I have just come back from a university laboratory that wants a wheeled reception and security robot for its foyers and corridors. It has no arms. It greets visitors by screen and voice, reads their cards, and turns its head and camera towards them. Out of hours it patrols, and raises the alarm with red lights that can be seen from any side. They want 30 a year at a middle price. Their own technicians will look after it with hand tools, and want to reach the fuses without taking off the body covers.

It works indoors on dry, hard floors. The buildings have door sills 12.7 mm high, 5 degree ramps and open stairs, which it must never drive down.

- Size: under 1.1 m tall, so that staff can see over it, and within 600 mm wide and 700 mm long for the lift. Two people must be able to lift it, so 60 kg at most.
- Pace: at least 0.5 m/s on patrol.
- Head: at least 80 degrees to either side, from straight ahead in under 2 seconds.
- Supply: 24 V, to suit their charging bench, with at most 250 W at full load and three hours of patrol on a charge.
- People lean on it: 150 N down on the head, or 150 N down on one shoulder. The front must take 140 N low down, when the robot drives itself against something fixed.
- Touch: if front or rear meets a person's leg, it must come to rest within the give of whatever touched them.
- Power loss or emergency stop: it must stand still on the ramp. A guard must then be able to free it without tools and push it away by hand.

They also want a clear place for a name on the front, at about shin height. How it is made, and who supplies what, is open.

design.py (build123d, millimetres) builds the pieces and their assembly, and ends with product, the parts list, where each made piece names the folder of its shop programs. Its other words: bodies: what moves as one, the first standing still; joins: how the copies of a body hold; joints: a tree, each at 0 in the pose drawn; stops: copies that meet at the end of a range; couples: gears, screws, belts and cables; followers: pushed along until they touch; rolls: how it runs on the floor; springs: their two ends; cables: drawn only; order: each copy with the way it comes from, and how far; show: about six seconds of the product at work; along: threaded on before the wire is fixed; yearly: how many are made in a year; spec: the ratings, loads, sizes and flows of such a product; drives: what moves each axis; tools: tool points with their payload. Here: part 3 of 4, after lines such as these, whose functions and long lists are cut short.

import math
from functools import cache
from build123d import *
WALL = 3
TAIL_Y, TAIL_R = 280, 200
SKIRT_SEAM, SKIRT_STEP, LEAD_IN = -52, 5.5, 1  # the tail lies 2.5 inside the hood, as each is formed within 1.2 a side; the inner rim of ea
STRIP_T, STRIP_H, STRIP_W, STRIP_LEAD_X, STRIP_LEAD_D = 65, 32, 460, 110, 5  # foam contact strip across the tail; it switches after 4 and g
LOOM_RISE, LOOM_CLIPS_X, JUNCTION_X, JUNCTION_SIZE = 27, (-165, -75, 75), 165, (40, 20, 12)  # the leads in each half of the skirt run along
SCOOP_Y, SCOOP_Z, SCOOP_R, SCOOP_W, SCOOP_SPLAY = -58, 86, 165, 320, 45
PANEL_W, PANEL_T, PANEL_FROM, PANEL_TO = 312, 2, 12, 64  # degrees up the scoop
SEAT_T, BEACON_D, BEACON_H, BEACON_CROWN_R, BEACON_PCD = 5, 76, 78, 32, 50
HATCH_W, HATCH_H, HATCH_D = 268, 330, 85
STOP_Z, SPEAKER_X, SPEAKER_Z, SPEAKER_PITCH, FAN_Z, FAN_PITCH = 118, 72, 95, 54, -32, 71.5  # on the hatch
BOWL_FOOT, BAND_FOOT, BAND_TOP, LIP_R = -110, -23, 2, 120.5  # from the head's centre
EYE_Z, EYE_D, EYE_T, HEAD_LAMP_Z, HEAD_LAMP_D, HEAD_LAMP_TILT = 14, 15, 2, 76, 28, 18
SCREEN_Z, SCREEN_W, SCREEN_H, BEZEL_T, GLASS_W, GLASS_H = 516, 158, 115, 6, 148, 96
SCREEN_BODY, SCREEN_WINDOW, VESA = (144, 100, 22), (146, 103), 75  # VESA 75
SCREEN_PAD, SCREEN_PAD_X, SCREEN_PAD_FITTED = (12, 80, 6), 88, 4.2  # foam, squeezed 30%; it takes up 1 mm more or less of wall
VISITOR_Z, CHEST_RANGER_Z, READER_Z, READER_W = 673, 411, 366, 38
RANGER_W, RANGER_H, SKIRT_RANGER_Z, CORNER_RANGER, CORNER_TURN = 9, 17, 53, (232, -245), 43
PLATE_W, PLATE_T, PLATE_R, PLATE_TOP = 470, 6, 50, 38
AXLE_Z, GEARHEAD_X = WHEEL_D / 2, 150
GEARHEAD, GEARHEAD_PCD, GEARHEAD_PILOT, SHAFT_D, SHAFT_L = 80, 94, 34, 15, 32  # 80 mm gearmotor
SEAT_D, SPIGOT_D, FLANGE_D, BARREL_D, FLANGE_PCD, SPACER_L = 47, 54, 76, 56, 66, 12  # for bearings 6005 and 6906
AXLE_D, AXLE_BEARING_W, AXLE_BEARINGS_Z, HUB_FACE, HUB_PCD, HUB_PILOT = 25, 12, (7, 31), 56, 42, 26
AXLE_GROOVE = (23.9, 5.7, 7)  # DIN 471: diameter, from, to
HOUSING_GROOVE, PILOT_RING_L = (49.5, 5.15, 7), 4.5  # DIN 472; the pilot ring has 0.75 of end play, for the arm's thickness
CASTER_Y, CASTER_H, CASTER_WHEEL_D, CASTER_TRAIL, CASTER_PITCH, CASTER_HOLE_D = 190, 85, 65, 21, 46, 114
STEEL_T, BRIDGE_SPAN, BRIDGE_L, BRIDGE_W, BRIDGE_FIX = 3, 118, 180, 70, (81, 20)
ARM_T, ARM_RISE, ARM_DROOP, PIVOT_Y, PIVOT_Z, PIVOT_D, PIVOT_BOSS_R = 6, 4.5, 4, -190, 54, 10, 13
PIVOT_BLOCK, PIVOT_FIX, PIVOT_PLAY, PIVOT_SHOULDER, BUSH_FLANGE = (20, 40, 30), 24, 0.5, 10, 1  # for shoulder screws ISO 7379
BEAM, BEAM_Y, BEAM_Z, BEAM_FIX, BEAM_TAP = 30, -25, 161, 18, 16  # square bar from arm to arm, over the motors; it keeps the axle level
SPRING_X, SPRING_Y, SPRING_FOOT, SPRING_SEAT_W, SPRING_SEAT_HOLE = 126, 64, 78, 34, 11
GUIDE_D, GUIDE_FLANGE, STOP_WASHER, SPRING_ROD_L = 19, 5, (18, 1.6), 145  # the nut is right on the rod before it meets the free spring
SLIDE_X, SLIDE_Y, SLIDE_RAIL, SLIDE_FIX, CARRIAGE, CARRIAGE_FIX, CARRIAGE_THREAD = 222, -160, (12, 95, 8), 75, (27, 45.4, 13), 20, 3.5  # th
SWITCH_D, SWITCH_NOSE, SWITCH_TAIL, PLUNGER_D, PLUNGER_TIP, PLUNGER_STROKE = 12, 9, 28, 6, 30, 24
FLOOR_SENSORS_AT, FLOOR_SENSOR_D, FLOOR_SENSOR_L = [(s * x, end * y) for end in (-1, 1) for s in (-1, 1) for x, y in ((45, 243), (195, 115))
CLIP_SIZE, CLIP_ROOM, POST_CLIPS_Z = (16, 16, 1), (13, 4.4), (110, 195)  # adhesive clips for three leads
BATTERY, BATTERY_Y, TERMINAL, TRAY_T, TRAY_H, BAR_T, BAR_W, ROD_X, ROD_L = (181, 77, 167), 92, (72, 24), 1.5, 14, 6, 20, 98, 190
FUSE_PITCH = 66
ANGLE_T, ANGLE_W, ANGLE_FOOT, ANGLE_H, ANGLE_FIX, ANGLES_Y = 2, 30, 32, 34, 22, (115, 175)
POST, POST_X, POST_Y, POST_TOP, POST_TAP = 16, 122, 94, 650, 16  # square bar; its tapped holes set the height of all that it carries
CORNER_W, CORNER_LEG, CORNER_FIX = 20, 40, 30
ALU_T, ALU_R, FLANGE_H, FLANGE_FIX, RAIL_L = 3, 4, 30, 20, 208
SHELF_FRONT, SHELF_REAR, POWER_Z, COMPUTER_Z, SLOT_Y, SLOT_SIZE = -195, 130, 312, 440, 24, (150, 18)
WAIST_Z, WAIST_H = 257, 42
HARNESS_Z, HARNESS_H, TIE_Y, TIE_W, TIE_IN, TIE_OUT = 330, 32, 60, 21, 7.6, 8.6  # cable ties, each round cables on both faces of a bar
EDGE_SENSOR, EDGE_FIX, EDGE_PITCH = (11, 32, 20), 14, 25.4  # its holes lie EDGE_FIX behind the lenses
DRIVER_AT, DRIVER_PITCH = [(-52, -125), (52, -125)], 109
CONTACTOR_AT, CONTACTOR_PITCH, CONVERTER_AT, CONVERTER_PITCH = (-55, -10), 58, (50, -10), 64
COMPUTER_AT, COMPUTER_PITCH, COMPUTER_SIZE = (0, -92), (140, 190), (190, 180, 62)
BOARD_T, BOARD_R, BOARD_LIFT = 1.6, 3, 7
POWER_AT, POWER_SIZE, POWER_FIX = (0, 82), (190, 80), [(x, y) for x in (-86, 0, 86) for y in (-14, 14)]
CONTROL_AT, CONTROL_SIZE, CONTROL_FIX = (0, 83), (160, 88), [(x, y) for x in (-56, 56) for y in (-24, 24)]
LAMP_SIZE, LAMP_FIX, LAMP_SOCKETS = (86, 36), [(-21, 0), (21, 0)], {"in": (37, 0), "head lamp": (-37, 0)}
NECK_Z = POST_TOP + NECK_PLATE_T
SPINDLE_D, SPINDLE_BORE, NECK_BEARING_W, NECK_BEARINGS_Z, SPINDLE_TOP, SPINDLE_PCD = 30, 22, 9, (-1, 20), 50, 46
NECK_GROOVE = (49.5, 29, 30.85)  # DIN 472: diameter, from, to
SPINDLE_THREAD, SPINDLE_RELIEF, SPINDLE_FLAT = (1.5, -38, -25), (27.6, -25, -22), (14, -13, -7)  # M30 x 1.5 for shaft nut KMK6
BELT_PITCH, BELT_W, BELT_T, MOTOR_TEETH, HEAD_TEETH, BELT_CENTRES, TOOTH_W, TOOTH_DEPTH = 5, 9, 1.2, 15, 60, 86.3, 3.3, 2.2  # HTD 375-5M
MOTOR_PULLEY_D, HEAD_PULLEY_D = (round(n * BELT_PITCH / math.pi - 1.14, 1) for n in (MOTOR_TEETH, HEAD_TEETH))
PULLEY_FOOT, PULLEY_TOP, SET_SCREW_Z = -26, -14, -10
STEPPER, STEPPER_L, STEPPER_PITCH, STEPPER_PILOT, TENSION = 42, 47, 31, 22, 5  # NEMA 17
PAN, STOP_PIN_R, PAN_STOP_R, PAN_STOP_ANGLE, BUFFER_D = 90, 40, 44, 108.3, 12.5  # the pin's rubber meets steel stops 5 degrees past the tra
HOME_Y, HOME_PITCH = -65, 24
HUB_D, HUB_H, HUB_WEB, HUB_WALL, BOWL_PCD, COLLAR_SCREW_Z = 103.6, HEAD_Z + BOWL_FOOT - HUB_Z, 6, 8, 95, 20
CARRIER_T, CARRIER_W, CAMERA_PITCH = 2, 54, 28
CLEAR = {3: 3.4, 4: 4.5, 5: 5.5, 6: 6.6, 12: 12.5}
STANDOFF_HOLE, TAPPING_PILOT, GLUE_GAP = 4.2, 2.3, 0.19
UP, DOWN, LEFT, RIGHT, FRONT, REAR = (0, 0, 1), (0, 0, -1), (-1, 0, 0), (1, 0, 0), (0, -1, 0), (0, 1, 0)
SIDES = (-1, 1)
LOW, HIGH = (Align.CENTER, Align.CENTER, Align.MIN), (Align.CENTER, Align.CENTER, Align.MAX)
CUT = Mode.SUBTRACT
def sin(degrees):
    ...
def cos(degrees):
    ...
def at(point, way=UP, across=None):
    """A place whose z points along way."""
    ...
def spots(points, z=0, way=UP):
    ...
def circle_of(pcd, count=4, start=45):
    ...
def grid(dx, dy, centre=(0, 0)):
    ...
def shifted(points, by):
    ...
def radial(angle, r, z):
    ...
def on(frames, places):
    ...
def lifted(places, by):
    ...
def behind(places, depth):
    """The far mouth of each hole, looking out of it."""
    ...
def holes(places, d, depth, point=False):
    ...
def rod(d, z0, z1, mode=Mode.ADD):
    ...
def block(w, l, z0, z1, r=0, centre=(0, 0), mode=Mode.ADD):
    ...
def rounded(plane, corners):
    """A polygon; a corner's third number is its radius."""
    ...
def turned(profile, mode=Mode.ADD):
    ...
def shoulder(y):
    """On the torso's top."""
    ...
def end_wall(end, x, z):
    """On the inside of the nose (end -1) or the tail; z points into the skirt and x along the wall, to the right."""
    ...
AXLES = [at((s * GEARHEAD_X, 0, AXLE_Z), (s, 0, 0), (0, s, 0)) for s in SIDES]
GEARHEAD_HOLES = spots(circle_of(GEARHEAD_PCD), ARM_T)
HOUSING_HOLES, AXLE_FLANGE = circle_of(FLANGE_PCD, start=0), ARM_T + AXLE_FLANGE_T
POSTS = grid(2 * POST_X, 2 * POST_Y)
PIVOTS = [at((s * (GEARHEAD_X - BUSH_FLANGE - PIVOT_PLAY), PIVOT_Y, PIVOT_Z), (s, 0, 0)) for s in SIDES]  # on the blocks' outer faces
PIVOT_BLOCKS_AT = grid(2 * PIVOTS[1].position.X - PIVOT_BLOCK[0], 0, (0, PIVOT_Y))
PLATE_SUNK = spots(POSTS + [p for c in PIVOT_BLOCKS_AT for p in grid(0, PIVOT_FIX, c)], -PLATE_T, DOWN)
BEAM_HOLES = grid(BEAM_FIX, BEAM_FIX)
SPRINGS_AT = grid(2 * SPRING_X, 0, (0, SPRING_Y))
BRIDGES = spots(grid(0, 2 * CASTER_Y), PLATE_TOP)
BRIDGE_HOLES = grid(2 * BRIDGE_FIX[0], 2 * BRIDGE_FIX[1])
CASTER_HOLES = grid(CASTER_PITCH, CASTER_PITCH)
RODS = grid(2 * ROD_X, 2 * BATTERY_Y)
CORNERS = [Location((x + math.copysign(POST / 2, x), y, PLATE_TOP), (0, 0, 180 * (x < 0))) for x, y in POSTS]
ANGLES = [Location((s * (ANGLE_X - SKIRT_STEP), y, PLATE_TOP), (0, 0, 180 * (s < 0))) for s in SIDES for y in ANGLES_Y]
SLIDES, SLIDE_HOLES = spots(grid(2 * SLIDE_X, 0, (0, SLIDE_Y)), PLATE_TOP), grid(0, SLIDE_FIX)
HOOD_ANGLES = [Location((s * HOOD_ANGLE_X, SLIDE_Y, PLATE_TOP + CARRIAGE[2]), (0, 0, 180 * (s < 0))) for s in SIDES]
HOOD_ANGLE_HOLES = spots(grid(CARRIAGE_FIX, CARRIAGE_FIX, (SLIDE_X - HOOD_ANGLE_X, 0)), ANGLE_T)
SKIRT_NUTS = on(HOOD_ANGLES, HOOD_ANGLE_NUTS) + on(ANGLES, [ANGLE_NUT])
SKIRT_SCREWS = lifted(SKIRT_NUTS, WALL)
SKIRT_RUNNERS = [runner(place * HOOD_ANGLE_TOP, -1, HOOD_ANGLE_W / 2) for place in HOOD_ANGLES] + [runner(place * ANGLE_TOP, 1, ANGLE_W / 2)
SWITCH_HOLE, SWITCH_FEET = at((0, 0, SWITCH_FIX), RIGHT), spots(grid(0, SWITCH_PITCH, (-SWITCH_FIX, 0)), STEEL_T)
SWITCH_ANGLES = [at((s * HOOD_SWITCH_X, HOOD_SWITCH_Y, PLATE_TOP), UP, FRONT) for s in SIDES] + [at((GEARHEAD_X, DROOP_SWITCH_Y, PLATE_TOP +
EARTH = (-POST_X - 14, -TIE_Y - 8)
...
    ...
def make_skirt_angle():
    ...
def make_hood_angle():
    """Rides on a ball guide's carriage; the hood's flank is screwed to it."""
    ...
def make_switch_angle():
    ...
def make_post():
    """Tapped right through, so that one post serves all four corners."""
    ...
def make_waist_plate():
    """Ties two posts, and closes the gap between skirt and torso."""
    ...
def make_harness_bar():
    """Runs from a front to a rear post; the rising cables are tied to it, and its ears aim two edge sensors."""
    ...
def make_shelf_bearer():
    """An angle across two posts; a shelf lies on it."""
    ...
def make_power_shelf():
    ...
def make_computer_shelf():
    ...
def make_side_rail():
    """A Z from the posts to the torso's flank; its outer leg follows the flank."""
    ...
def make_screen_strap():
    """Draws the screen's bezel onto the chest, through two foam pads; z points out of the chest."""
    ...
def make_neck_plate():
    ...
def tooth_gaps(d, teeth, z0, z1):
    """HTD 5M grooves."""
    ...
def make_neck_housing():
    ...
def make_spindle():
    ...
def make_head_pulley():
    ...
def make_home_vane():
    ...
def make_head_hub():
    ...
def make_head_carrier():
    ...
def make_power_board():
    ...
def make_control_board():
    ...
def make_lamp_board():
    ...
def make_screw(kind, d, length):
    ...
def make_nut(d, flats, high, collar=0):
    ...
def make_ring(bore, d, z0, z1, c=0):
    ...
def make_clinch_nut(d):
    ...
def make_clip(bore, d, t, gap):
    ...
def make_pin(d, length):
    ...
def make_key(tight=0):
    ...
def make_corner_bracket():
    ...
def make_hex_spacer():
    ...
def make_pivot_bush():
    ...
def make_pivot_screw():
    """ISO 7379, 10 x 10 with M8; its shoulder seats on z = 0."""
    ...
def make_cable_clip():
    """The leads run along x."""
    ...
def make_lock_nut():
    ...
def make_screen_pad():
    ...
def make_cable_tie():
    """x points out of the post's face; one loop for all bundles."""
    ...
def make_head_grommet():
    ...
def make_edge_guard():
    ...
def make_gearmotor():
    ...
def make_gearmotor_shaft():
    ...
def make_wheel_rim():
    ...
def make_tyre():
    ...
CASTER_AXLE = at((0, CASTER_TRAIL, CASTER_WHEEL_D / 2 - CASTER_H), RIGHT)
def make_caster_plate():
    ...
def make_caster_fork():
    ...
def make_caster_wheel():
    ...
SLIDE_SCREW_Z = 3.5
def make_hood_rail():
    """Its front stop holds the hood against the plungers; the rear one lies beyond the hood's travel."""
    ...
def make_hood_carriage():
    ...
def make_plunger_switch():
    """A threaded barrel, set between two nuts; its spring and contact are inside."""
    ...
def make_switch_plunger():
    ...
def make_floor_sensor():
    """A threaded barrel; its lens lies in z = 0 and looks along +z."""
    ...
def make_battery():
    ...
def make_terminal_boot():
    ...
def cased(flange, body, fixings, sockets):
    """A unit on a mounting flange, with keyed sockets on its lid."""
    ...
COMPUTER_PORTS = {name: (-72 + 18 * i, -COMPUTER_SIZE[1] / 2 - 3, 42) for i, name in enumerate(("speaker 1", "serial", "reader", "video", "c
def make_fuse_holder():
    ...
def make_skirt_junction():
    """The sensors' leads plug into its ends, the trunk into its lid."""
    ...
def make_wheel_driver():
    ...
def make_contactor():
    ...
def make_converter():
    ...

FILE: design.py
@cache
def make_computer():
    w, l, h = COMPUTER_SIZE
    with BuildPart() as computer:
        cased((w, COMPUTER_PITCH[1] + 10), COMPUTER_SIZE, grid(*COMPUTER_PITCH), [])
        with BuildSketch(Plane.XY.offset(h)):
            with GridLocations(12, 0, 15, 1):
                Rectangle(7, l)
        extrude(amount=-8, mode=CUT)
        with Locations(*[at(p, FRONT) for p in COMPUTER_PORTS.values()]):
            Box(13, 9, 4, align=HIGH)
        with Locations((w / 2 - 5, l / 2 - 10, h)):  # radio aerial
            Cylinder(4, 85, align=LOW)
    return computer.part


STEPPER_LEAD = (STEPPER / 2 + 5, 0, STEPPER_L - 9)


@cache
def make_stepper():
    with BuildPart() as stepper:
        block(STEPPER, STEPPER, 0, STEPPER_L)
        chamfer(stepper.edges().filter_by(Axis.Z), 4)
        rod(STEPPER_PILOT, -2, 0)
        with Locations(at(STEPPER_LEAD, RIGHT)):
            Box(14, 8, 6, align=HIGH)
        rod(5.06, -2, 20, CUT)
        rod(9.1, 16, 20, CUT)
        holes(spots(grid(STEPPER_PITCH, STEPPER_PITCH), 0, DOWN), 3, 5)
    return stepper.part


@cache
def make_stepper_shaft():
    with BuildPart() as shaft:
        turned([(0, -24), (2.49, -24, 0.4), (2.49, 19.9), (0, 19.9)])
        rod(9, 16.05, 19.95)
        block(2, 5, -24, -6, centre=(3, 0), mode=CUT)
    return shaft.part


MOTOR_SET_SCREW = at((8, 0, -10.5), RIGHT)


@cache
def make_motor_pulley():
    foot, top = PULLEY_FOOT + 0.5, PULLEY_TOP - 0.5
    with BuildPart() as pulley:
        rod(MOTOR_PULLEY_D, foot, top)
        tooth_gaps(MOTOR_PULLEY_D, MOTOR_TEETH, foot, top)
        rod(27, foot - 1, foot)
        rod(27, top, top + 1)
        rod(16, top + 1, -7)
        rod(5, foot - 1, -7, CUT)
        holes([MOTOR_SET_SCREW], 3, 7)
    return pulley.part


@cache
def make_belt():
    """Its back only; the teeth lie in the pulleys' grooves."""
    with BuildPart() as belt:
        for grow, mode in ((BELT_T, Mode.ADD), (0.02, CUT)):
            big, small = HEAD_PULLEY_D / 2 + grow, MOTOR_PULLEY_D / 2 + grow
            lean = math.degrees(math.acos((big - small) / BELT_CENTRES))
            with BuildSketch(Plane.XY.offset((PULLEY_FOOT + PULLEY_TOP - BELT_W) / 2)):
                with BuildLine():
                    round_head = CenterArc((0, 0), big, lean, 360 - 2 * lean)
                    round_motor = CenterArc((BELT_CENTRES, 0), small, -lean, 2 * lean)
                    Line(round_head @ 1, round_motor @ 0)
                    Line(round_motor @ 1, round_head @ 0)
                make_face()
            extrude(amount=BELT_W, mode=mode)
    return belt.part


@cache
def make_home_switch():
    """Hangs from z = 0."""
    with BuildPart() as switch:
        block(HOME_PITCH + 7, 7, -2.5, 0, 2)
        block(12, 18, -16, 0)
        block(12, 12, -11.5, -7.5, centre=(0, 3), mode=CUT)
        holes(spots(grid(HOME_PITCH, 0)), CLEAR[3], 2.5)
    return switch.part


@cache
def make_camera():
    with BuildPart() as camera:
        block(38, 38, 0, 22, 3)
        rod(20, 22, 26)
        turned([(0, 26), (7, 26), (7, 39, 0.6), (4, 39), (0, 38)])
        holes(spots(grid(CAMERA_PITCH, 0), 0, DOWN), 3, 8)
    return camera.part


@cache
def make_head_lamp():
    with BuildPart() as lamp:
        revolve(rounded(Plane.XZ, [(0, -20), (9, -20), (HEAD_LAMP_D / 2, -12), (HEAD_LAMP_D / 2, 1.5, 1.2), (0, 3)]), Axis.Z)
    return lamp.part


@cache
def make_panel_part(kind):
    """A switch, socket or sensor with a flange on z = 0 and a threaded barrel behind it."""
    d, length, flange = PANEL_PARTS[kind]
    with BuildPart() as part:
        rod(d, -length, 0)
        turned([(0, 0), (flange / 2, 0), (flange / 2, 2.5, 1), (0, 2.5)])
        if kind == "button":
            turned([(0, 2), (5.5, 2), (5.5, 11, 1), (0, 11)])
        elif kind == "key":
            rod(12, 2, 5)
            block(1.6, 8, 0, 5, mode=CUT)
        elif kind == "socket":
            rod(15, 2, 6)
            rod(12, -2, 6, CUT)
        elif kind == "release":
            rod(8, 2, 20)
            revolve(rounded(Plane.XZ, [(0, 18), (8, 18), (18, 26, 2), (18, 34, 4), (0, 34)]), Axis.Z)
        elif kind == "visitor":
            revolve(rounded(Plane.XZ, [(0, 2), (11, 2), (6, 5, 3), (0, 5)]), Axis.Z)
            rod(6, -1, 5, CUT)
        else:
            rod(20, 2, 14)
            revolve(rounded(Plane.XZ, [(0, 14), (20, 14), (20, 24, 5), (0, 27)]), Axis.Z)
    return part.part


PANEL_PARTS = {"button": (12, 20, 15), "key": (16, 22, 20), "socket": (16, 20, 20), "visitor": (16, 22, 28), "stop": (22, 42, 30), "release": (16, 55, 22)}  # barrel, length, flange
RANGER_L, READER_L = 15, 34


@cache
def make_ranger():
    with BuildPart() as ranger:
        with BuildSketch():
            SlotOverall(RANGER_H - 0.2, RANGER_W - 0.2, rotation=90)
        extrude(amount=-WALL - 1)
        block(13, 21, -RANGER_L, -WALL - 0.9, 2)
        holes(spots(grid(0, 8)), 5, 0.6)
    return ranger.part


@cache
def make_edge_sensor():
    """Its two lenses lie in z = 0 and look along +z."""
    t, w, l = EDGE_SENSOR
    with BuildPart() as sensor:
        block(t, w, -l, 0, 1)
        holes(spots(grid(0, 9)), 7, 0.6)
        holes([at((t / 2, s * EDGE_PITCH / 2, -EDGE_FIX), RIGHT) for s in SIDES], CLEAR[3], t)
    return sensor.part


@cache
def make_contact_strip():
    """As it lies when stuck across the tail."""
    with BuildPart() as strip:
        block(STRIP_W, 2 * (TAIL_Y + STRIP_T), STRIP_Z - STRIP_H / 2, STRIP_Z + STRIP_H / 2, centre=(0, 2 * TAIL_Y))
        add(Pos(0, STRIP_T, 0) * skirt_form(SKIRT_STEP), mode=Mode.INTERSECT)
        add(skirt_form(SKIRT_STEP - 0.1), mode=CUT)
    return strip.part


@cache
def make_card_reader():
    with BuildPart() as reader:
        block(READER_W - 0.2, READER_W - 0.2, -8, 6, 2.9)
        block(READER_W + 6, READER_W + 6, -READER_L, -7.6, 3)
        split(bisect_by=Plane((0, 0, 1), z_dir=(0, sin(5), -cos(5))))
        with BuildSketch(Plane.XY.offset(5)):
            with Locations((0, 2)):
                SlotOverall(34, 7)
        extrude(amount=-24, mode=CUT)
        holes(spots(grid(30, 0, (0, 15)), 5), 4.5, 6)
    return reader.part


SCREEN_KEYS, GLASS_LIFT = [(-40 + 17 * i, 6 - SCREEN_H / 2) for i in range(5)], 4.5
SCREEN_PORTS = {name: (x, 12, -SCREEN_BODY[2] - 3) for name, x in (("touch", -18), ("video", 0), ("supply", 18))}


@cache
def make_screen():
    with BuildPart() as screen:
        block(SCREEN_W, SCREEN_H, 0, BEZEL_T, 3)
        chamfer(screen.faces().sort_by(Axis.Z)[-1].edges(), 1)
        block(*SCREEN_BODY[:2], -SCREEN_BODY[2], 0, 4)
        block(GLASS_W, GLASS_H, BEZEL_T - 2, BEZEL_T, centre=(0, GLASS_LIFT), mode=CUT)
        holes(spots(grid(VESA, VESA), -SCREEN_BODY[2], DOWN), 4, 8)
        with Locations(*SCREEN_PORTS.values()):
            Box(14, 8, 4, align=LOW)
    return screen.part


@cache
def make_screen_glass():
    with BuildPart() as glass:
        block(GLASS_W, GLASS_H, 0, 1.2)
    return glass.part


@cache
def make_screen_key():
    with BuildPart() as key:
        block(10, 4.5, 0, 1.5, 2)
    return key.part


SPEAKER_L, FAN_L = 26, 25


@cache
def make_speaker():
    with BuildPart() as speaker:
        block(SPEAKER_PITCH + 10, SPEAKER_PITCH + 10, 0, 3, 5)
        turned([(0, 8), (8, 8), (26, 0), (28, 0), (28, 3), (16, 14), (16, SPEAKER_L), (0, SPEAKER_L)])
        turned([(0, 0), (26, 0), (8, 8), (0, 8)], CUT)
        holes(spots(grid(SPEAKER_PITCH, SPEAKER_PITCH), 3), CLEAR[3], 3)
    return speaker.part


@cache
def make_fan():
    with BuildPart() as fan:
        block(80, 80, 0, 3, 4)
        rod(80, 3, FAN_L)
        rod(76, 0, FAN_L, CUT)
        rod(32, 2, FAN_L)
        with Locations(*[radial(a * 360 / 7, 15, FAN_L / 2 - 1) * Rot(0, 0, 50) for a in range(7)]):
            Box(20, 1, 20, align=LOW)
        block(78, 4, FAN_L - 2, FAN_L)
        block(4, 78, FAN_L - 2, FAN_L)
        for d in (42, 54, 66):  # finger guard
            add(make_ring(d, d + 3, FAN_L - 2, FAN_L))
        holes(spots(grid(FAN_PITCH, FAN_PITCH), 3), CLEAR[3], 3)
    return fan.part


@cache
def make_beacon_base():
    with BuildPart() as base:
        rod(BEACON_D - 4, 0, 10)
        rod(12, 10, 28)
        with Locations((0, 0, 35)):
            Sphere(9)
        with Locations(*circle_of(BEACON_PCD, 3)):
            Cylinder(2, 12, align=HIGH)
    return base.part


@cache
def make_beacon_lens():
    r = BEACON_D / 2
    with BuildPart() as lens:
        revolve(rounded(Plane.XZ, [(r - 2, 0), (r, 0), (r, BEACON_H, BEACON_CROWN_R), (0, BEACON_H), (0, BEACON_H - 2), (r - 2, BEACON_H - 2, BEACON_CROWN_R - 2)]), Axis.Z)
    return lens.part


@cache
def make_beacon_mirror():
    with BuildPart() as mirror:
        with Locations((0, 0, 36)):
            add(sector(24, 25, 55, -72, 150))
        rod(36, 10.05, 14)
        rod(12.1, 10, 14, CUT)
    return mirror.part


# ================================================================ where each copy stands
HERE, PLATE = Pos(0, 0, 0), Pos(0, 0, PLATE_TOP)
CASTERS = [Pos(0, s * CASTER_Y, CASTER_H) for s in SIDES]
SWITCHES = on(SWITCH_ANGLES, [SWITCH_HOLE])
FLOOR_SENSORS = spots(FLOOR_SENSORS_AT, PLATE_TOP - PLATE_T, DOWN)
TRAYS = [Location((0, s * BATTERY_Y, PLATE_TOP), (0, 0, 180 * (s > 0))) for s in SIDES]
FUSES = spots(grid(0, 2 * BATTERY_Y), BATTERY_TOP + BAR_T)
JUNCTIONS = [end_wall(end, JUNCTION_X, LOOM_Z[end]) * Pos(0, 0, pad) for end, pad in zip(SIDES, (0.2, 0.48))]
FLOOR_JUNCTION = at((-150, 165, PLATE_TOP))  # for the rear floor sensors
WALL_CLIPS = lifted([end_wall(end, x, LOOM_Z[end]) for end in SIDES for x in LOOM_CLIPS_X], 0.2)
TRUNK_CLIPS = [at((POST_X, end * POST_FACE_Y, POST_CLIPS_Z[1]), (0, end, 0), UP) for end in SIDES]
POST_CLIPS = [at((s * RAIL_X, -POST_Y, z), (s, 0, 0), UP) for s in SIDES for z in POST_CLIPS_Z]
BRIDGE_CLIPS = [at((s * (BRIDGE_SPAN / 2 + STEEL_T), -CASTER_Y, CASTER_H - 20), (s, 0, 0)) for s in SIDES]
PLATE_CLIPS = [at((s * GEARHEAD_X, FLOOR_SENSORS_AT[1][1], PLATE_TOP)) for s in SIDES]

SHELVES = [Pos(0, 0, POWER_Z), Pos(0, 0, COMPUTER_Z)]
DRIVERS, CONTACTOR, CONVERTER = spots(DRIVER_AT, POWER_Z), Pos(*CONTACTOR_AT, POWER_Z), Pos(*CONVERTER_AT, POWER_Z)
COMPUTER, STEPPER_AT = Location((*COMPUTER_AT, COMPUTER_Z), (0, 0, 180)), Pos(BELT_CENTRES, 0, NECK_Z)
HOME = Pos(0, HOME_Y, POST_TOP)
STOP = HATCH * Pos(0, STOP_Z, HATCH_D)
CORNER_POST_SCREWS = on(CORNERS, [at((3, 0, CORNER_FIX), RIGHT)])
BEARER_SCREWS, RAIL_SCREWS = on(BEARERS, BEARER_HOLES), on(RAILS, RAIL_HOLES)
WAIST = [at((0, s * POST_FACE_Y, WAIST_Z), (0, s, 0)) for s in SIDES]
TIES = [Location((s * RAIL_X, end * TIE_Y, HARNESS_Z), (0, 0, 180 * (s < 0))) for s in SIDES for end in SIDES]
FRAME_SCREWS = CORNER_POST_SCREWS + BEARER_SCREWS + RAIL_SCREWS + on(WAIST, spots(grid(2 * POST_X, 0), ALU_T)) + on(HARNESS_BARS, spots(grid(2 * POST_Y, 0), ALU_T))
SHELF_UNITS = spots(POWER_SHELF_NUTS, POWER_Z) + spots(COMPUTER_NUTS, COMPUTER_Z)
BOARD_FIXES = on([POWER_BOARD], spots(POWER_FIX)) + on([CONTROL_BOARD], spots(CONTROL_FIX)) + on([LAMP_BOARD], spots(LAMP_FIX))
RANGERS = SKIRT_RANGERS + [CHEST_RANGER] + on(PODS, [POD_RANGER]) + TAIL_RANGERS

PLACES = {
    # skin
    "Skirt hood": [HERE],
    "Skirt tail": [HERE],
    "Name panel": [Location((0, SCOOP_Y, SCOOP_Z), (-PANEL_FROM, 0, 0))],
    "Torso shell": [HERE],
    "Neck shield": [shoulder(0) * Pos(0, 0, -WALL - 0.05)],
    "Back shell": [HERE],
    "Fuse door": [DOOR],
    "Shell runner": SKIRT_RUNNERS + TORSO_RUNNERS,
    "Pod": PODS,
    "Tank": TANKS,
    "Beacon seat": TANKS,
    "Hatch": [HATCH],
    "Collar": [HUB],
    "Head bowl": [HEAD],
    "Visor": [HEAD],
    "Head dome": [HEAD],
    "Head band": [HEAD],
    "Brow plate": [HEAD],
    "Eye window": [HEAD * EYE * Pos(0, 0, EYE_T + 0.25)],
    # base
    "Base plate": [PLATE],
    "Left swing arm": AXLES[:1],
    "Right swing arm": AXLES[1:],
    "Axle beam": [at((0, BEAM_Y, BEAM_Z), RIGHT)],
    "Beam screw": [at((s * (GEARHEAD_X + ARM_T), y, z), (s, 0, 0)) for s in SIDES for y, z in shifted(BEAM_HOLES, (BEAM_Y, BEAM_Z))],
    "Axle housing": AXLES,
    "Stub axle": AXLES,
    "Pilot ring": AXLES,
    "Outer spacer": lifted(AXLES, AXLE_BEARINGS_Z[0] + AXLE_BEARING_W) + [NECK * Pos(0, 0, NECK_BEARINGS_Z[0] + NECK_BEARING_W)],
    "Axle spacer": lifted(AXLES, AXLE_BEARINGS_Z[0] + AXLE_BEARING_W),
    "Axle bearing outer": on(AXLES, [Pos(0, 0, z) for z in AXLE_BEARINGS_Z]),
    "Axle bearing inner": on(AXLES, [Pos(0, 0, z) for z in AXLE_BEARINGS_Z]),
    "Axle circlip": lifted(AXLES, AXLE_GROOVE[2] - 1.2),
    "Housing circlip": lifted(AXLES, HOUSING_GROOVE[2] - 1.75),
    "Gearmotor": AXLES,
    "Gearmotor shaft": AXLES,
    "Shaft key": AXLES,
    "Wheel rim": AXLES,
    "Tyre": AXLES,
    "Housing screw": on(AXLES, spots(HOUSING_HOLES, AXLE_FLANGE)),
    "Gearhead screw": on(AXLES, GEARHEAD_HOLES),
    "Wheel screw": on(AXLES, spots(circle_of(HUB_PCD), HUB_FACE + 6)),
    "Pivot block": spots(PIVOT_BLOCKS_AT, PLATE_TOP),
    "Block screw": on([PLATE], PLATE_SUNK[4:]),
    "Pivot screw": PIVOTS,
    "Pivot bush": behind(PIVOTS, -BUSH_FLANGE - PIVOT_PLAY),
    "Axle spring": spots(SPRINGS_AT, SPRING_FOOT),
    "Spring guide": spots(SPRINGS_AT, SPRING_TOP),
    "Spring rod": spots(SPRINGS_AT, PLATE_TOP - PLATE_T + SPRING_ROD_L),
    "Spring rod nut": spots(SPRINGS_AT, PLATE_TOP),
    "Spring washer": spots(SPRINGS_AT, DROOP_STOP_Z),
    "Spring nut": spots(SPRINGS_AT, DROOP_STOP_Z - STOP_WASHER[1] - 7) + spots(SPRINGS_AT, SPRING_TOP + GUIDE_FLANGE),
    "Caster bridge": BRIDGES,
    "Caster plate": CASTERS,
    "Caster fork": CASTERS,
    "Caster wheel": on(CASTERS, [CASTER_AXLE]),
    "Caster nut": on(CASTERS, spots(CASTER_HOLES, STEEL_T)),
    "Caster screw": on(CASTERS, spots(CASTER_HOLES, -2.5, DOWN)),
    "Foot screw": on(BRIDGES, spots(BRIDGE_HOLES, STEEL_T)) + on(CORNERS, [Pos(CORNER_FIX, 0, 3)]),
    "Battery tray": TRAYS,
    "Battery": lifted(TRAYS, TRAY_T),
    "Terminal boot": on(TRAYS, spots(grid(2 * TERMINAL[0], 0, (0, TERMINAL[1])), TRAY_T + BATTERY[2])),
    "Battery bar": lifted(TRAYS, TRAY_T + BATTERY[2]),
    "Battery rod": spots(RODS, PLATE_TOP - PLATE_T + ROD_L),
    "Tray nut": spots(RODS, PLATE_TOP + TRAY_T),
    "Bar nut": spots(RODS, BATTERY_TOP + BAR_T),
    "Main fuse": FUSES,
    "Edge sensor": EDGE_SENSORS,
    "Edge sensor nut": behind(on(HARNESS_BARS, EAR_HOLES), ALU_T),
    "Edge sensor screw": lifted(on(HARNESS_BARS, EAR_HOLES), EDGE_SENSOR[0]),
    "Floor sensor": FLOOR_SENSORS,
    "Floor sensor nut": spots(FLOOR_SENSORS_AT, PLATE_TOP),
    "Hood rail": SLIDES,
    "Hood carriage": SLIDES,
    "Hood rail screw": on(SLIDES, spots(SLIDE_HOLES, SLIDE_SCREW_Z)),
    "Hood angle": HOOD_ANGLES,
    "Carriage screw": on(HOOD_ANGLES, HOOD_ANGLE_HOLES),
    "Switch angle": SWITCH_ANGLES,
    "Switch angle screw": on(SWITCH_ANGLES, SWITCH_FEET),
    "Plunger switch": SWITCHES,
    "Switch plunger": SWITCHES,
    "Switch nut": SWITCHES + behind(SWITCHES, STEEL_T),
    "Skirt junction": JUNCTIONS + [FLOOR_JUNCTION],
    "Cable clip": WALL_CLIPS + TRUNK_CLIPS + POST_CLIPS + BRIDGE_CLIPS + PLATE_CLIPS,
    "Contact strip": [HERE],
    "Earth lug": spots([EARTH], PLATE_TOP),
    "Earth screw": spots([EARTH], PLATE_TOP + 2),
    "Skirt angle": ANGLES,
    "Skirt nut": behind(SKIRT_NUTS, ANGLE_T),
    "Angle screw": on(ANGLES, [Pos(-ANGLE_FIX, 0, ANGLE_T)]),
    "Skirt screw": SKIRT_SCREWS,
    # frame and electrics
    "Post": spots(POSTS, PLATE_TOP),
    "Post foot screw": on([PLATE], PLATE_SUNK[:4]),
    "Post top screw": spots(POSTS, NECK_Z),
    "Corner bracket": CORNERS,
    "Frame screw": FRAME_SCREWS,
    "Waist plate": WAIST,
    "Harness bar": HARNESS_BARS,
    "Cable tie": TIES,
    "Shelf bearer": BEARERS,
    "Bearer nut": behind(on(BEARERS, BEARER_NUTS), ALU_T),
    "Power shelf": SHELVES[:1],
    "Computer shelf": SHELVES[1:],
    "Shelf screw": on(SHELVES, spots(SHELF_HOLES)),
    "Shelf nut": behind(SHELF_UNITS, ALU_T),
    "Edge guard": [Pos(0, SLOT_Y, COMPUTER_Z)],
    "Side rail": RAILS,
    "Rail nut": behind(on(RAILS, RAIL_NUTS), ALU_T),
    "Torso screw": TORSO_SCREWS,
    "Pod screw": lifted(on(PODS, POD_HOLES), WALL),
    "Back spacer": STANDOFFS,
    "Back screw": lifted(BACK_STANDOFFS, STANDOFF_L + WALL),
    "Hatch screw": lifted(HATCH_STANDOFFS, STANDOFF_L + 2 * WALL),
    "Door screw": lifted(DOOR_STANDOFFS, STANDOFF_L + 2 * WALL),
    "Wheel driver": DRIVERS,
    "Contactor": [CONTACTOR],
    "Converter": [CONVERTER],
    "Computer": [COMPUTER],
    "Unit screw": on(FUSES, spots(grid(FUSE_PITCH, 0), 2.5)) + lifted(SHELF_UNITS, 2.5),
    "Power board": [POWER_BOARD],
    "Control board": [CONTROL_BOARD],
    "Lamp board": [LAMP_BOARD],
    "Board standoff": lifted(BOARD_FIXES, -10),
    "Board screw": lifted(BOARD_FIXES, BOARD_T),
    # fittings of the shells
    "Screen": [SCREEN],
    "Screen glass": [SCREEN * Pos(0, GLASS_LIFT, BEZEL_T - 2)],
    "Screen key": on([SCREEN], spots(SCREEN_KEYS, BEZEL_T)),
    "Screen strap": [SCREEN],
    "Screen pad": on([SCREEN], spots(grid(2 * SCREEN_PAD_X, 0), -WALL - SCREEN_PAD_FITTED)),
    "Screen screw": on([SCREEN], spots(grid(VESA, VESA), -SCREEN_BODY[2] - CARRIER_T, DOWN)),
    "Visitor sensor": [VISITOR],
    "Ranger": RANGERS,
    "Card reader": [READER],
    "Start button": BUTTONS[:2],
    "Alarm button": BUTTONS[2:],
    "Button nut": behind(BUTTONS, WALL),
    "Key switch": [KEY],
    "Charge socket": [CHARGE],
    "Brake release": [RELEASE],
    "Panel nut": behind([VISITOR, KEY, CHARGE, RELEASE], WALL),
    "Stop button": [STOP],
    "Stop button nut": behind([STOP], WALL),
    "Loudspeaker": on([HATCH], SPEAKERS),
    "Fan": [HATCH * FAN],
    "Hatch unit screw": lifted(on([HATCH], HATCH_BOSSES), 3),
    "Tank insert": behind(TANK_SCREWS, 0),
    "Tank screw": behind(TANK_SCREWS, WALL),
    "Seat screw": on(TANKS, [SEAT_SCREW]),
    "Beacon base": BEACONS,
    "Beacon mirror": BEACONS,
    "Beacon lens": BEACONS,
    "Beacon nut": on(TANKS, spots(circle_of(BEACON_PCD, 3), 0, DOWN)),
    # neck and head
    "Neck plate": [NECK],
    "Neck housing": [NECK],
    "Neck screw": on([NECK], spots(circle_of(FLANGE_PCD), 6)),
    "Neck bearing outer": on([NECK], [Pos(0, 0, z) for z in NECK_BEARINGS_Z]),
    "Neck bearing inner": on([NECK], [Pos(0, 0, z) for z in NECK_BEARINGS_Z]),
    "Inner spacer": [NECK * Pos(0, 0, NECK_BEARINGS_Z[0] + NECK_BEARING_W)],
    "Neck circlip": [NECK * Pos(0, 0, NECK_GROOVE[1])],
    "Spindle": [NECK],
    "Spindle dowel": [HUB * Pos(*DOWEL, -7)],
    "Head pulley": [NECK],
    "Pulley set screw": [NECK * at((0, SPINDLE_FLAT[0] + 8, SET_SCREW_Z), REAR)],
    "Lock nut": [NECK * Pos(0, 0, PULLEY_FOOT)],
    "Home vane": [NECK * Pos(0, -STOP_PIN_R, PULLEY_TOP)],
    "Vane screw": [NECK * Pos(0, -STOP_PIN_R, PULLEY_TOP + 1)],
    "Buffer": [NECK * Pos(0, -STOP_PIN_R, PULLEY_TOP + 1)],
    "Pan stop": spots(PAN_STOPS, POST_TOP - 2.5, DOWN),
    "Pan stop thin nut": spots(PAN_STOPS, POST_TOP, DOWN),
    "Pan stop nut": spots(PAN_STOPS, NECK_Z),
    "Home switch": [HOME],
    "Home screw": on([HOME], spots(grid(HOME_PITCH, 0), -2.5, DOWN)),
    "Pan motor": [STEPPER_AT],
    "Pan motor shaft": [STEPPER_AT],
    "Pan motor screw": spots(STEPPER_HOLES, POST_TOP, DOWN),
    "Motor pulley": [STEPPER_AT],
    "Motor set screw": [STEPPER_AT * MOTOR_SET_SCREW * Pos(0, 0, -1)],
    "Belt": [NECK],
    "Head hub": [HUB],
    "Collar screw": lifted(on([HUB], COLLAR_SCREWS), 2.7),
    "Bowl screw": on([HEAD], spots(circle_of(BOWL_PCD), BOWL_FOOT + WALL)),
    "Head carrier": [HEAD],
    "Head grommet": [HUB * Pos(0, 0, HUB_WEB)],
    "Hub screw": on([HUB], spots(SPINDLE_HOLES, HUB_WEB + CARRIER_T)),
    "Camera": [HEAD * CAMERA],
    "Camera screw": on([HEAD * CAMERA], spots(grid(CAMERA_PITCH, 0), -CARRIER_T, DOWN)),
    "Head lamp": [HEAD * HEAD_LAMP],
    "Dome insert": on([HEAD], DOME_FIXES),
    "Dome screw": lifted(on([HEAD], DOME_FIXES), 6),
}

if __name__ == "__main__":
    assembly = Compound(children=[
        *[place * make_skirt_hood() for place in PLACES["Skirt hood"]],  # Skirt hood
        *[place * make_skirt_tail() for place in PLACES["Skirt tail"]],  # Skirt tail
        *[place * make_name_panel() for place in PLACES["Name panel"]],  # Name panel
        *[place * make_torso_shell() for place in PLACES["Torso shell"]],  # Torso shell
        *[place * make_neck_shield() for place in PLACES["Neck shield"]],  # Neck shield
        *[place * make_back_shell() for place in PLACES["Back shell"]],  # Back shell
        *[place * make_fuse_door() for place in PLACES["Fuse door"]],  # Fuse door
        *[place * make_shell_runner() for place in PLACES["Shell runner"]],  # Shell runner
        *[place * make_pod() for place in PLACES["Pod"]],  # Pod
        *[place * make_tank() for place in PLACES["Tank"]],  # Tank
        *[place * make_beacon_seat() for place in PLACES["Beacon seat"]],  # Beacon seat
        *[place * make_hatch() for place in PLACES["Hatch"]],  # Hatch
        *[place * make_collar() for place in PLACES["Collar"]],  # Collar
        *[place * make_head_bowl() for place in PLACES["Head bowl"]],  # Head bowl
        *[place * make_visor() for place in PLACES["Visor"]],  # Visor
        *[place * make_head_dome() for place in PLACES["Head dome"]],  # Head dome
        *[place * make_head_band() for place in PLACES["Head band"]],  # Head band
        *[place * make_brow_plate() for place in PLACES["Brow plate"]],  # Brow plate
        *[place * make_eye_window() for place in PLACES["Eye window"]],  # Eye window
        *[place * make_base_plate() for place in PLACES["Base plate"]],  # Base plate
        *[place * make_left_swing_arm() for place in PLACES["Left swing arm"]],  # Left swing arm
        *[place * make_right_swing_arm() for place in PLACES["Right swing arm"]],  # Right swing arm
        *[place * make_axle_beam() for place in PLACES["Axle beam"]],  # Axle beam
        *[place * make_screw("ISO4762", 6, 20) for place in PLACES["Beam screw"]],  # Beam screw
        *[place * make_axle_housing() for place in PLACES["Axle housing"]],  # Axle housing
        *[place * make_stub_axle() for place in PLACES["Stub axle"]],  # Stub axle
        *[place * make_pilot_ring() for place in PLACES["Pilot ring"]],  # Pilot ring
        *[place * make_outer_spacer() for place in PLACES["Outer spacer"]],  # Outer spacer
        *[place * make_axle_spacer() for place in PLACES["Axle spacer"]],  # Axle spacer
        *[place * make_ring(32.4, SEAT_D, 0, AXLE_BEARING_W, 0.3) for place in PLACES["Axle bearing outer"]],  # Axle bearing outer
        *[place * make_ring(AXLE_D, 32, 0, AXLE_BEARING_W, 0.3) for place in PLACES["Axle bearing inner"]],  # Axle bearing inner
        *[place * make_clip(AXLE_GROOVE[0], 31, 1.2, 3) for place in PLACES["Axle circlip"]],  # Axle circlip
        *[place * make_clip(41, HOUSING_GROOVE[0], 1.75, 9) for place in PLACES["Housing circlip"]],  # Housing circlip
        *[place * make_gearmotor() for place in PLACES["Gearmotor"]],  # Gearmotor
        *[place * make_gearmotor_shaft() for place in PLACES["Gearmotor shaft"]],  # Gearmotor shaft
        *[place * make_key() for place in PLACES["Shaft key"]],  # Shaft key
        *[place * make_wheel_rim() for place in PLACES["Wheel rim"]],  # Wheel rim
        *[place * make_tyre() for place in PLACES["Tyre"]],  # Tyre
        *[place * make_screw("ISO4762", 4, 12) for place in PLACES["Housing screw"]],  # Housing screw
        *[place * make_screw("ISO4762", 5, 16) for place in PLACES["Gearhead screw"]],  # Gearhead screw
        *[place * make_screw("ISO4762", 5, 14) for place in PLACES["Wheel screw"]],  # Wheel screw
        *[place * make_pivot_block() for place in PLACES["Pivot block"]],  # Pivot block
        *[place * make_screw("ISO10642", 5, 16) for place in PLACES["Block screw"]],  # Block screw
        *[place * make_pivot_screw() for place in PLACES["Pivot screw"]],  # Pivot screw
        *[place * make_pivot_bush() for place in PLACES["Pivot bush"]],  # Pivot bush
        *[place * make_axle_spring() for place in PLACES["Axle spring"]],  # Axle spring
        *[place * make_spring_guide() for place in PLACES["Spring guide"]],  # Spring guide
        *[place * make_screw("ROD", 6, SPRING_ROD_L) for place in PLACES["Spring rod"]],  # Spring rod
        *[place * make_nut(6, 10, 5.2) for place in PLACES["Spring rod nut"]],  # Spring rod nut
        *[place * make_ring(6.4, STOP_WASHER[0], -STOP_WASHER[1], 0) for place in PLACES["Spring washer"]],  # Spring washer
        *[place * make_nut(6, 10, 5.2, 1.8) for place in PLACES["Spring nut"]],  # Spring nut
        *[place * make_caster_bridge() for place in PLACES["Caster bridge"]],  # Caster bridge
        *[place * make_caster_plate() for place in PLACES["Caster plate"]],  # Caster plate
        *[place * make_caster_fork() for place in PLACES["Caster fork"]],  # Caster fork
        *[place * make_caster_wheel() for place in PLACES["Caster wheel"]],  # Caster wheel
        *[place * make_clinch_nut(6) for place in PLACES["Caster nut"]],  # Caster nut
        *[place * make_screw("ISO7380", 6, 10) for place in PLACES["Caster screw"]],  # Caster screw
        *[place * make_screw("ISO4762", 5, 10) for place in PLACES["Foot screw"]],  # Foot screw
        *[place * make_battery_tray() for place in PLACES["Battery tray"]],  # Battery tray
        *[place * make_battery() for place in PLACES["Battery"]],  # Battery
        *[place * make_terminal_boot() for place in PLACES["Terminal boot"]],  # Terminal boot
        *[place * make_battery_bar() for place in PLACES["Battery bar"]],  # Battery bar
        *[place * make_screw("ROD", 5, ROD_L) for place in PLACES["Battery rod"]],  # Battery rod
        *[place * make_nut(5, 8, 4.7) for place in PLACES["Tray nut"]],  # Tray nut
        *[place * make_nut(5, 8, 4.7, 1.5) for place in PLACES["Bar nut"]],  # Bar nut
        *[place * make_fuse_holder() for place in PLACES["Main fuse"]],  # Main fuse
        *[place * make_edge_sensor() for place in PLACES["Edge sensor"]],  # Edge sensor
        *[place * make_clinch_nut(3) for place in PLACES["Edge sensor nut"]],  # Edge sensor nut
        *[place * make_screw("ISO7380", 3, 16) for place in PLACES["Edge sensor screw"]],  # Edge sensor screw
        *[place * make_floor_sensor() for place in PLACES["Floor sensor"]],  # Floor sensor
        *[place * make_nut(12, 18, 6) for place in PLACES["Floor sensor nut"]],  # Floor sensor nut
        *[place * make_hood_rail() for place in PLACES["Hood rail"]],  # Hood rail
        *[place * make_hood_carriage() for place in PLACES["Hood carriage"]],  # Hood carriage
        *[place * make_screw("ISO4762", 3, 8) for place in PLACES["Hood rail screw"]],  # Hood rail screw
        *[place * make_hood_angle() for place in PLACES["Hood angle"]],  # Hood angle
        *[place * make_screw("ISO7380", 3, 5) for place in PLACES["Carriage screw"]],  # Carriage screw
        *[place * make_switch_angle() for place in PLACES["Switch angle"]],  # Switch angle
        *[place * make_screw("ISO7380", 4, 8) for place in PLACES["Switch angle screw"]],  # Switch angle screw
        *[place * make_plunger_switch() for place in PLACES["Plunger switch"]],  # Plunger switch
        *[place * make_switch_plunger() for place in PLACES["Switch plunger"]],  # Switch plunger
        *[place * make_nut(12, 18, 6) for place in PLACES["Switch nut"]],  # Switch nut
        *[place * make_skirt_junction() for place in PLACES["Skirt junction"]],  # Skirt junction
        *[place * make_cable_clip() for place in PLACES["Cable clip"]],  # Cable clip
        *[place * make_contact_strip() for place in PLACES["Contact strip"]],  # Contact strip
        *[place * make_ring(5.3, 10, 0, 2) for place in PLACES["Earth lug"]],  # Earth lug
        *[place * make_screw("ISO7380", 5, 8) for place in PLACES["Earth screw"]],  # Earth screw
        *[place * make_skirt_angle() for place in PLACES["Skirt angle"]],  # Skirt angle
        *[place * make_clinch_nut(5) for place in PLACES["Skirt nut"]],  # Skirt nut
        *[place * make_screw("ISO7380", 5, 8) for place in PLACES["Angle screw"]],  # Angle screw
        *[place * make_screw("ISO7380", 5, 10) for place in PLACES["Skirt screw"]],  # Skirt screw
        *[place * make_post() for place in PLACES["Post"]],  # Post
        *[place * make_screw("ISO10642", 5, 20) for place in PLACES["Post foot screw"]],  # Post foot screw
        *[place * make_screw("ISO4762", 5, 16) for place in PLACES["Post top screw"]],  # Post top screw
        *[place * make_corner_bracket() for place in PLACES["Corner bracket"]],  # Corner bracket
        *[place * make_screw("ISO7380", 5, 12) for place in PLACES["Frame screw"]],  # Frame screw
        *[place * make_waist_plate() for place in PLACES["Waist plate"]],  # Waist plate
        *[place * make_harness_bar() for place in PLACES["Harness bar"]],  # Harness bar
        *[place * make_cable_tie() for place in PLACES["Cable tie"]],  # Cable tie
        *[place * make_shelf_bearer() for place in PLACES["Shelf bearer"]],  # Shelf bearer
        *[place * make_clinch_nut(4) for place in PLACES["Bearer nut"]],  # Bearer nut
        *[place * make_power_shelf() for place in PLACES["Power shelf"]],  # Power shelf
        *[place * make_computer_shelf() for place in PLACES["Computer shelf"]],  # Computer shelf
        *[place * make_screw("ISO7380", 4, 10) for place in PLACES["Shelf screw"]],  # Shelf screw
        *[place * make_clinch_nut(4) for place in PLACES["Shelf nut"]],  # Shelf nut
        *[place * make_edge_guard() for place in PLACES["Edge guard"]],  # Edge guard
        *[place * make_side_rail() for place in PLACES["Side rail"]],  # Side rail
        *[place * make_clinch_nut(4) for place in PLACES["Rail nut"]],  # Rail nut
        *[place * make_screw("ISO7380", 4, 10) for place in PLACES["Torso screw"]],  # Torso screw
        *[place * make_screw("ISO7380", 4, 12) for place in PLACES["Pod screw"]],  # Pod screw
        *[place * make_hex_spacer() for place in PLACES["Back spacer"]],  # Back spacer
        *[place * make_screw("ISO7380", 5, 12) for place in PLACES["Back screw"]],  # Back screw
        *[place * make_screw("ISO7380", 5, 16) for place in PLACES["Hatch screw"]],  # Hatch screw
        *[place * make_screw("ISO7380", 5, 16) for place in PLACES["Door screw"]],  # Door screw
        *[place * make_wheel_driver() for place in PLACES["Wheel driver"]],  # Wheel driver
        *[place * make_contactor() for place in PLACES["Contactor"]],  # Contactor
        *[place * make_converter() for place in PLACES["Converter"]],  # Converter
        *[place * make_computer() for place in PLACES["Computer"]],  # Computer
        *[place * make_screw("ISO7380", 4, 8) for place in PLACES["Unit screw"]],  # Unit screw
        *[place * make_power_board() for place in PLACES["Power board"]],  # Power board
        *[place * make_control_board() for place in PLACES["Control board"]],  # Control board
        *[place * make_lamp_board() for place in PLACES["Lamp board"]],  # Lamp board
        *[place * make_ring(3, STANDOFF_HOLE, 0, 10) for place in PLACES["Board standoff"]],  # Board standoff
        *[place * make_screw("ISO7380", 3, 6) for place in PLACES["Board screw"]],  # Board screw
        *[place * make_screen() for place in PLACES["Screen"]],  # Screen
        *[place * make_screen_glass() for place in PLACES["Screen glass"]],  # Screen glass
        *[place * make_screen_key() for place in PLACES["Screen key"]],  # Screen key
        *[place * make_screen_strap() for place in PLACES["Screen strap"]],  # Screen strap
        *[place * make_screen_pad() for place in PLACES["Screen pad"]],  # Screen pad
        *[place * make_screw("ISO7380", 4, 8) for place in PLACES["Screen screw"]],  # Screen screw

        *[place * make_panel_part("visitor") for place in PLACES["Visitor sensor"]],  # Visitor sensor
        *[place * make_ranger() for place in PLACES["Ranger"]],  # Ranger
        *[place * make_card_reader() for place in PLACES["Card reader"]],  # Card reader
        *[place * make_panel_part("button") for place in PLACES["Start button"]],  # Start button
        *[place * make_panel_part("button") for place in PLACES["Alarm button"]],  # Alarm button
        *[place * make_nut(12, 18, 6) for place in PLACES["Button nut"]],  # Button nut
        *[place * make_panel_part("key") for place in PLACES["Key switch"]],  # Key switch
        *[place * make_panel_part("socket") for place in PLACES["Charge socket"]],  # Charge socket
        *[place * make_panel_part("release") for place in PLACES["Brake release"]],  # Brake release
        *[place * make_nut(16, 24, 8) for place in PLACES["Panel nut"]],  # Panel nut
        *[place * make_panel_part("stop") for place in PLACES["Stop button"]],  # Stop button
        *[place * make_nut(22, 28, 6) for place in PLACES["Stop button nut"]],  # Stop button nut
        *[place * make_speaker() for place in PLACES["Loudspeaker"]],  # Loudspeaker
        *[place * make_fan() for place in PLACES["Fan"]],  # Fan
        *[place * make_screw("TAPPING", 2.9, 9.5) for place in PLACES["Hatch unit screw"]],  # Hatch unit screw
        *[place * make_ring(4, 5, -6, 0) for place in PLACES["Tank insert"]],  # Tank insert
        *[place * make_screw("ISO7380", 4, 10) for place in PLACES["Tank screw"]],  # Tank screw
        *[place * make_screw("TAPPING", 2.9, 9.5) for place in PLACES["Seat screw"]],  # Seat screw
        *[place * make_beacon_base() for place in PLACES["Beacon base"]],  # Beacon base
        *[place * make_beacon_mirror() for place in PLACES["Beacon mirror"]],  # Beacon mirror
        *[place * make_beacon_lens() for place in PLACES["Beacon lens"]],  # Beacon lens
        *[place * make_nut(4, 7, 3.2) for place in PLACES["Beacon nut"]],  # Beacon nut
        *[place * make_neck_plate() for place in PLACES["Neck plate"]],  # Neck plate
        *[place * make_neck_housing() for place in PLACES["Neck housing"]],  # Neck housing
        *[place * make_screw("ISO4762", 4, 10) for place in PLACES["Neck screw"]],  # Neck screw
        *[place * make_ring(36.4, SEAT_D, 0, NECK_BEARING_W, 0.3) for place in PLACES["Neck bearing outer"]],  # Neck bearing outer
        *[place * make_ring(SPINDLE_D, 36, 0, NECK_BEARING_W, 0.3) for place in PLACES["Neck bearing inner"]],  # Neck bearing inner
        *[place * make_inner_spacer() for place in PLACES["Inner spacer"]],  # Inner spacer
        *[place * make_clip(41, NECK_GROOVE[0], 1.75, 9) for place in PLACES["Neck circlip"]],  # Neck circlip
        *[place * make_spindle() for place in PLACES["Spindle"]],  # Spindle
        *[place * make_pin(3, 12) for place in PLACES["Spindle dowel"]],  # Spindle dowel
        *[place * make_head_pulley() for place in PLACES["Head pulley"]],  # Head pulley
        *[place * make_screw("ISO4026", 4, 8) for place in PLACES["Pulley set screw"]],  # Pulley set screw
        *[place * make_lock_nut() for place in PLACES["Lock nut"]],  # Lock nut
        *[place * make_home_vane() for place in PLACES["Home vane"]],  # Home vane
        *[place * make_screw("ISO4762", 5, 10) for place in PLACES["Vane screw"]],  # Vane screw
        *[place * make_ring(8.5, BUFFER_D, 0, 5) for place in PLACES["Buffer"]],  # Buffer
        *[place * make_screw("ISO4762", 5, 14) for place in PLACES["Pan stop"]],  # Pan stop
        *[place * make_nut(5, 8, 2.5) for place in PLACES["Pan stop thin nut"]],  # Pan stop thin nut
        *[place * make_nut(5, 8, 4.7, 1.5) for place in PLACES["Pan stop nut"]],  # Pan stop nut
        *[place * make_home_switch() for place in PLACES["Home switch"]],  # Home switch
        *[place * make_screw("ISO7380", 3, 6) for place in PLACES["Home screw"]],  # Home screw
        *[place * make_stepper() for place in PLACES["Pan motor"]],  # Pan motor
        *[place * make_stepper_shaft() for place in PLACES["Pan motor shaft"]],  # Pan motor shaft
        *[place * make_screw("ISO4762", 3, 8) for place in PLACES["Pan motor screw"]],  # Pan motor screw
        *[place * make_motor_pulley() for place in PLACES["Motor pulley"]],  # Motor pulley
        *[place * make_screw("ISO4026", 3, 5) for place in PLACES["Motor set screw"]],  # Motor set screw
        *[place * make_belt() for place in PLACES["Belt"]],  # Belt
        *[place * make_head_hub() for place in PLACES["Head hub"]],  # Head hub
        *[place * make_screw("ISO7380", 3, 8) for place in PLACES["Collar screw"]],  # Collar screw
        *[place * make_screw("ISO7380", 4, 10) for place in PLACES["Bowl screw"]],  # Bowl screw
        *[place * make_head_carrier() for place in PLACES["Head carrier"]],  # Head carrier
        *[place * make_head_grommet() for place in PLACES["Head grommet"]],  # Head grommet
        *[place * make_screw("ISO4762", 4, 16) for place in PLACES["Hub screw"]],  # Hub screw
        *[place * make_camera() for place in PLACES["Camera"]],  # Camera
        *[place * make_screw("ISO7380", 3, 8) for place in PLACES["Camera screw"]],  # Camera screw
        *[place * make_head_lamp() for place in PLACES["Head lamp"]],  # Head lamp
        *[place * make_ring(3, 4, -4, 0) for place in PLACES["Dome insert"]],  # Dome insert
        *[place * make_screw("ISO7380", 3, 10) for place in PLACES["Dome screw"]],  # Dome screw
    ])


# ================================================================ product
WHITE, YELLOW, GREY, BLACK, RED = "#f0f1f4 paint", "#dcae14 paint", "dark grey paint", "black plastic", "clear #b01818 plastic"
AL6061, AL5052 = "aluminium 6061-T6", "aluminium 5052-H32"
GEARMOTOR = "brushless gear motor 24 V 60 W, 3000 rpm, 0.191 N m, 50:1 in a 16 N m gearhead, with 500-line encoder and spring-applied brake 0.1 N m, 24 V 5 W, with hand release"
WHEEL, CASTER = "drive wheel 200 x 36, rubber on aluminium", "swivel castor 65 mm, polyurethane wheel on a ball bearing, 50 kg"
SLIDE, SWITCH = "miniature linear ball guide MGN12H, rail 95, with end stops", "plunger switch M12 x 1, normally closed, 24 V 1 A, stroke 24, return spring 5 to 9 N"
MONITOR, BEACON = "7 inch touch monitor 12 V 6 W", "rotating beacon with motor, 24 V 5 W"
NECK_BEARING, PAN_MOTOR = "ball bearing 6906-ZZ, 30 x 47 x 9", "stepper motor NEMA 17, 1.2 A, 0.45 N m"
PITCH = {3: 0.5, 4: 0.7, 5: 0.8, 6: 1, 8: 1.25, 12: 1}


def made(material, finish, **more):
    return {"material": material, "finish": finish, **more}


def bought(name, finish, grams, **more):
    return {"bought": name, "finish": finish, "grams": grams, **more}


def tapped(places, d, depth, pitch=None):
    return [{"male": False, "d": d, "pitch": pitch or PITCH[d], "from": list(p.position), "to": list((p * Pos(0, 0, -depth)).position)} for p in places]


def barrel(d, pitch, length, centre=(0, 0)):
    return [{"male": True, "d": d, "pitch": pitch, "from": [*centre, 0], "to": [*centre, -length]}]


def panel(kind, name, finish, grams):
    d, length, _ = PANEL_PARTS[kind]
    return bought(name, finish, grams, threads=barrel(d, 1, length))


PIECES = {
    # skin
    "Skirt hood": made("ABS", WHITE),
    "Skirt tail": made("ABS", WHITE),
    "Name panel": made("ABS", YELLOW),
    "Torso shell": made("ABS", WHITE),
    "Neck shield": made("ABS", BLACK),
    "Back shell": made("ABS", WHITE),
    "Fuse door": made("ABS", WHITE),
    "Shell runner": made("ABS", "white plastic"),
    "Pod": made("PA12", YELLOW),
    "Tank": made("PA12", WHITE),
    "Beacon seat": made("PA12", WHITE),
    "Hatch": made("PA12", WHITE),
    "Collar": made("PA12", WHITE),
    "Head bowl": made("PA12", WHITE),
    "Visor": made("resin", RED),
    "Head dome": made("PA12", WHITE),
    "Head band": made("PA12", YELLOW),
    "Brow plate": made("PA12", YELLOW),
    "Eye window": made("acrylic", "clear #141414 plastic"),
    # base
    "Base plate": made(AL6061, "aluminium", threads=[t for d, points in PLATE_TAPS.items() for t in tapped(spots(points), d, PLATE_T)]),
    "Left swing arm": made("mild steel S235", GREY),
    "Right swing arm": made("mild steel S235", GREY),
    "Axle beam": made(AL6061, "aluminium"),
    "Beam screw": {"bought": "ISO4762 M6x20"},
    "Axle housing": made(AL6061, "aluminium"),
    "Stub axle": made("steel C45", "blackened steel"),
    "Pilot ring": made(AL6061, "aluminium"),
    "Outer spacer": made(AL6061, "aluminium"),
    "Axle spacer": made(AL6061, "aluminium"),
    "Axle bearing outer": {"bought": "BEARING 6005"},
    "Axle bearing inner": {"bought": "BEARING 6005"},
    "Axle circlip": bought("circlip DIN 471 25 x 1.2", "blackened steel", 2, material="spring steel", flexible=True),
    "Housing circlip": bought("circlip DIN 472 47 x 1.75", "blackened steel", 7, material="spring steel", flexible=True),
    "Gearmotor": bought(GEARMOTOR, "#2a4a8c paint", 2800, threads=tapped(spots(circle_of(GEARHEAD_PCD)), 5, 14)),
    "Gearmotor shaft": bought(GEARMOTOR, "steel", 76),
    "Shaft key": bought("parallel key DIN 6885 A 5 x 5 x 22", "steel", 4, material="steel C45"),
    "Wheel rim": bought(WHEEL, "aluminium", 490, material=AL6061),
    "Tyre": bought(WHEEL, "black rubber", 330, material="rubber NR"),
    "Housing screw": {"bought": "ISO4762 M4x12"},
    "Gearhead screw": {"bought": "ISO4762 M5x16"},
    "Wheel screw": {"bought": "ISO4762 M5x14"},
    "Pivot block": made("mild steel S235", "zinc steel"),
    "Block screw": {"bought": "ISO10642 M5x16"},
    "Pivot screw": bought("shoulder screw ISO 7379 10 x 10, M8", "blackened steel", 21, material="alloy steel 42CrMo4", threads=barrel(8, PITCH[8], 13)),
    "Pivot bush": bought("flanged plain bush 10 x 12 x 7", "dark grey plastic", 0.5, material="acetal (POM)"),
    "Axle spring": made("spring steel", "steel"),
    "Spring guide": made("acetal (POM)", "white plastic"),
    "Spring rod": {"bought": f"ROD M6x{SPRING_ROD_L}"},
    "Spring rod nut": {"bought": "ISO4032 M6"},
    "Spring washer": bought("washer ISO 7093 M6", "zinc steel", 2.8, material="mild steel S235"),
    "Spring nut": {"bought": "ISO7040 M6"},
    "Caster bridge": made("mild steel S235", GREY),
    "Caster plate": bought(CASTER, "zinc steel", 110, material="mild steel S235"),
    "Caster fork": bought(CASTER, "zinc steel", 105, material="mild steel S235"),
    "Caster wheel": bought(CASTER, "grey plastic", 75),
    "Caster nut": {"bought": "CLINCH M6"},
    "Caster screw": {"bought": "ISO7380 M6x10"},
    "Foot screw": {"bought": "ISO4762 M5x10"},
    "Battery tray": made("steel DC01", GREY),
    "Battery": bought("sealed lead battery 12 V 18 Ah", "dark grey plastic", 5800),
    "Terminal boot": bought("insulating boot for a 12 mm battery terminal", "black rubber", 1, material="rubber EPDM"),
    "Battery bar": made(AL6061, "aluminium"),
    "Battery rod": {"bought": f"ROD M5x{ROD_L}"},
    "Tray nut": {"bought": "ISO4032 M5"},
    "Bar nut": {"bought": "ISO7040 M5"},
    "Main fuse": bought("blade fuse 25 A 32 V in its holder", BLACK, 30),
    "Edge sensor": bought("infrared edge sensor with background suppression, range 800 mm, 10 ms, 5 V 25 mA", BLACK, 20, material="ABS"),
    "Edge sensor nut": {"bought": "CLINCH M3"},
    "Edge sensor screw": {"bought": "ISO7380 M3x16"},
    "Floor sensor": bought("infrared floor sensor M12 x 1 with background suppression, range 80 mm, 2 ms, 5 V 20 mA", "chrome", 16, threads=barrel(FLOOR_SENSOR_D, 1, FLOOR_SENSOR_L)),
    "Floor sensor nut": {"bought": "ISO4035 M12x1"},
    "Hood rail": bought(SLIDE, "stainless steel", 60),
    "Hood carriage": bought(SLIDE, "stainless steel", 54, threads=tapped(spots(grid(CARRIAGE_FIX, CARRIAGE_FIX), CARRIAGE[2]), 3, CARRIAGE_THREAD)),
    "Hood rail screw": {"bought": "ISO4762 M3x8"},
    "Hood angle": made("steel DC01", GREY),
    "Carriage screw": {"bought": "ISO7380 M3x5"},
    "Switch angle": made("mild steel S235", GREY),
    "Switch angle screw": {"bought": "ISO7380 M4x8"},
    "Plunger switch": bought(SWITCH, "zinc steel", 18, threads=[{"male": True, "d": SWITCH_D, "pitch": 1, "from": [0, 0, SWITCH_NOSE], "to": [0, 0, -SWITCH_TAIL]}]),
    "Switch plunger": bought(SWITCH, BLACK, 1.5),
    "Switch nut": {"bought": "ISO4035 M12x1"},
    "Skirt junction": bought("self-adhesive passive sensor distributor, 4 keyed sockets and a trunk socket", BLACK, 14, material="ABS"),
    "Cable clip": bought("self-adhesive cable clip 16 x 16", "white plastic", 0.6, material="PA6"),
    "Contact strip": bought("self-adhesive foam safety contact strip 32 x 65, overtravel 45, with 8k2 end resistor, 5 V", "black rubber", 180, material="foam"),
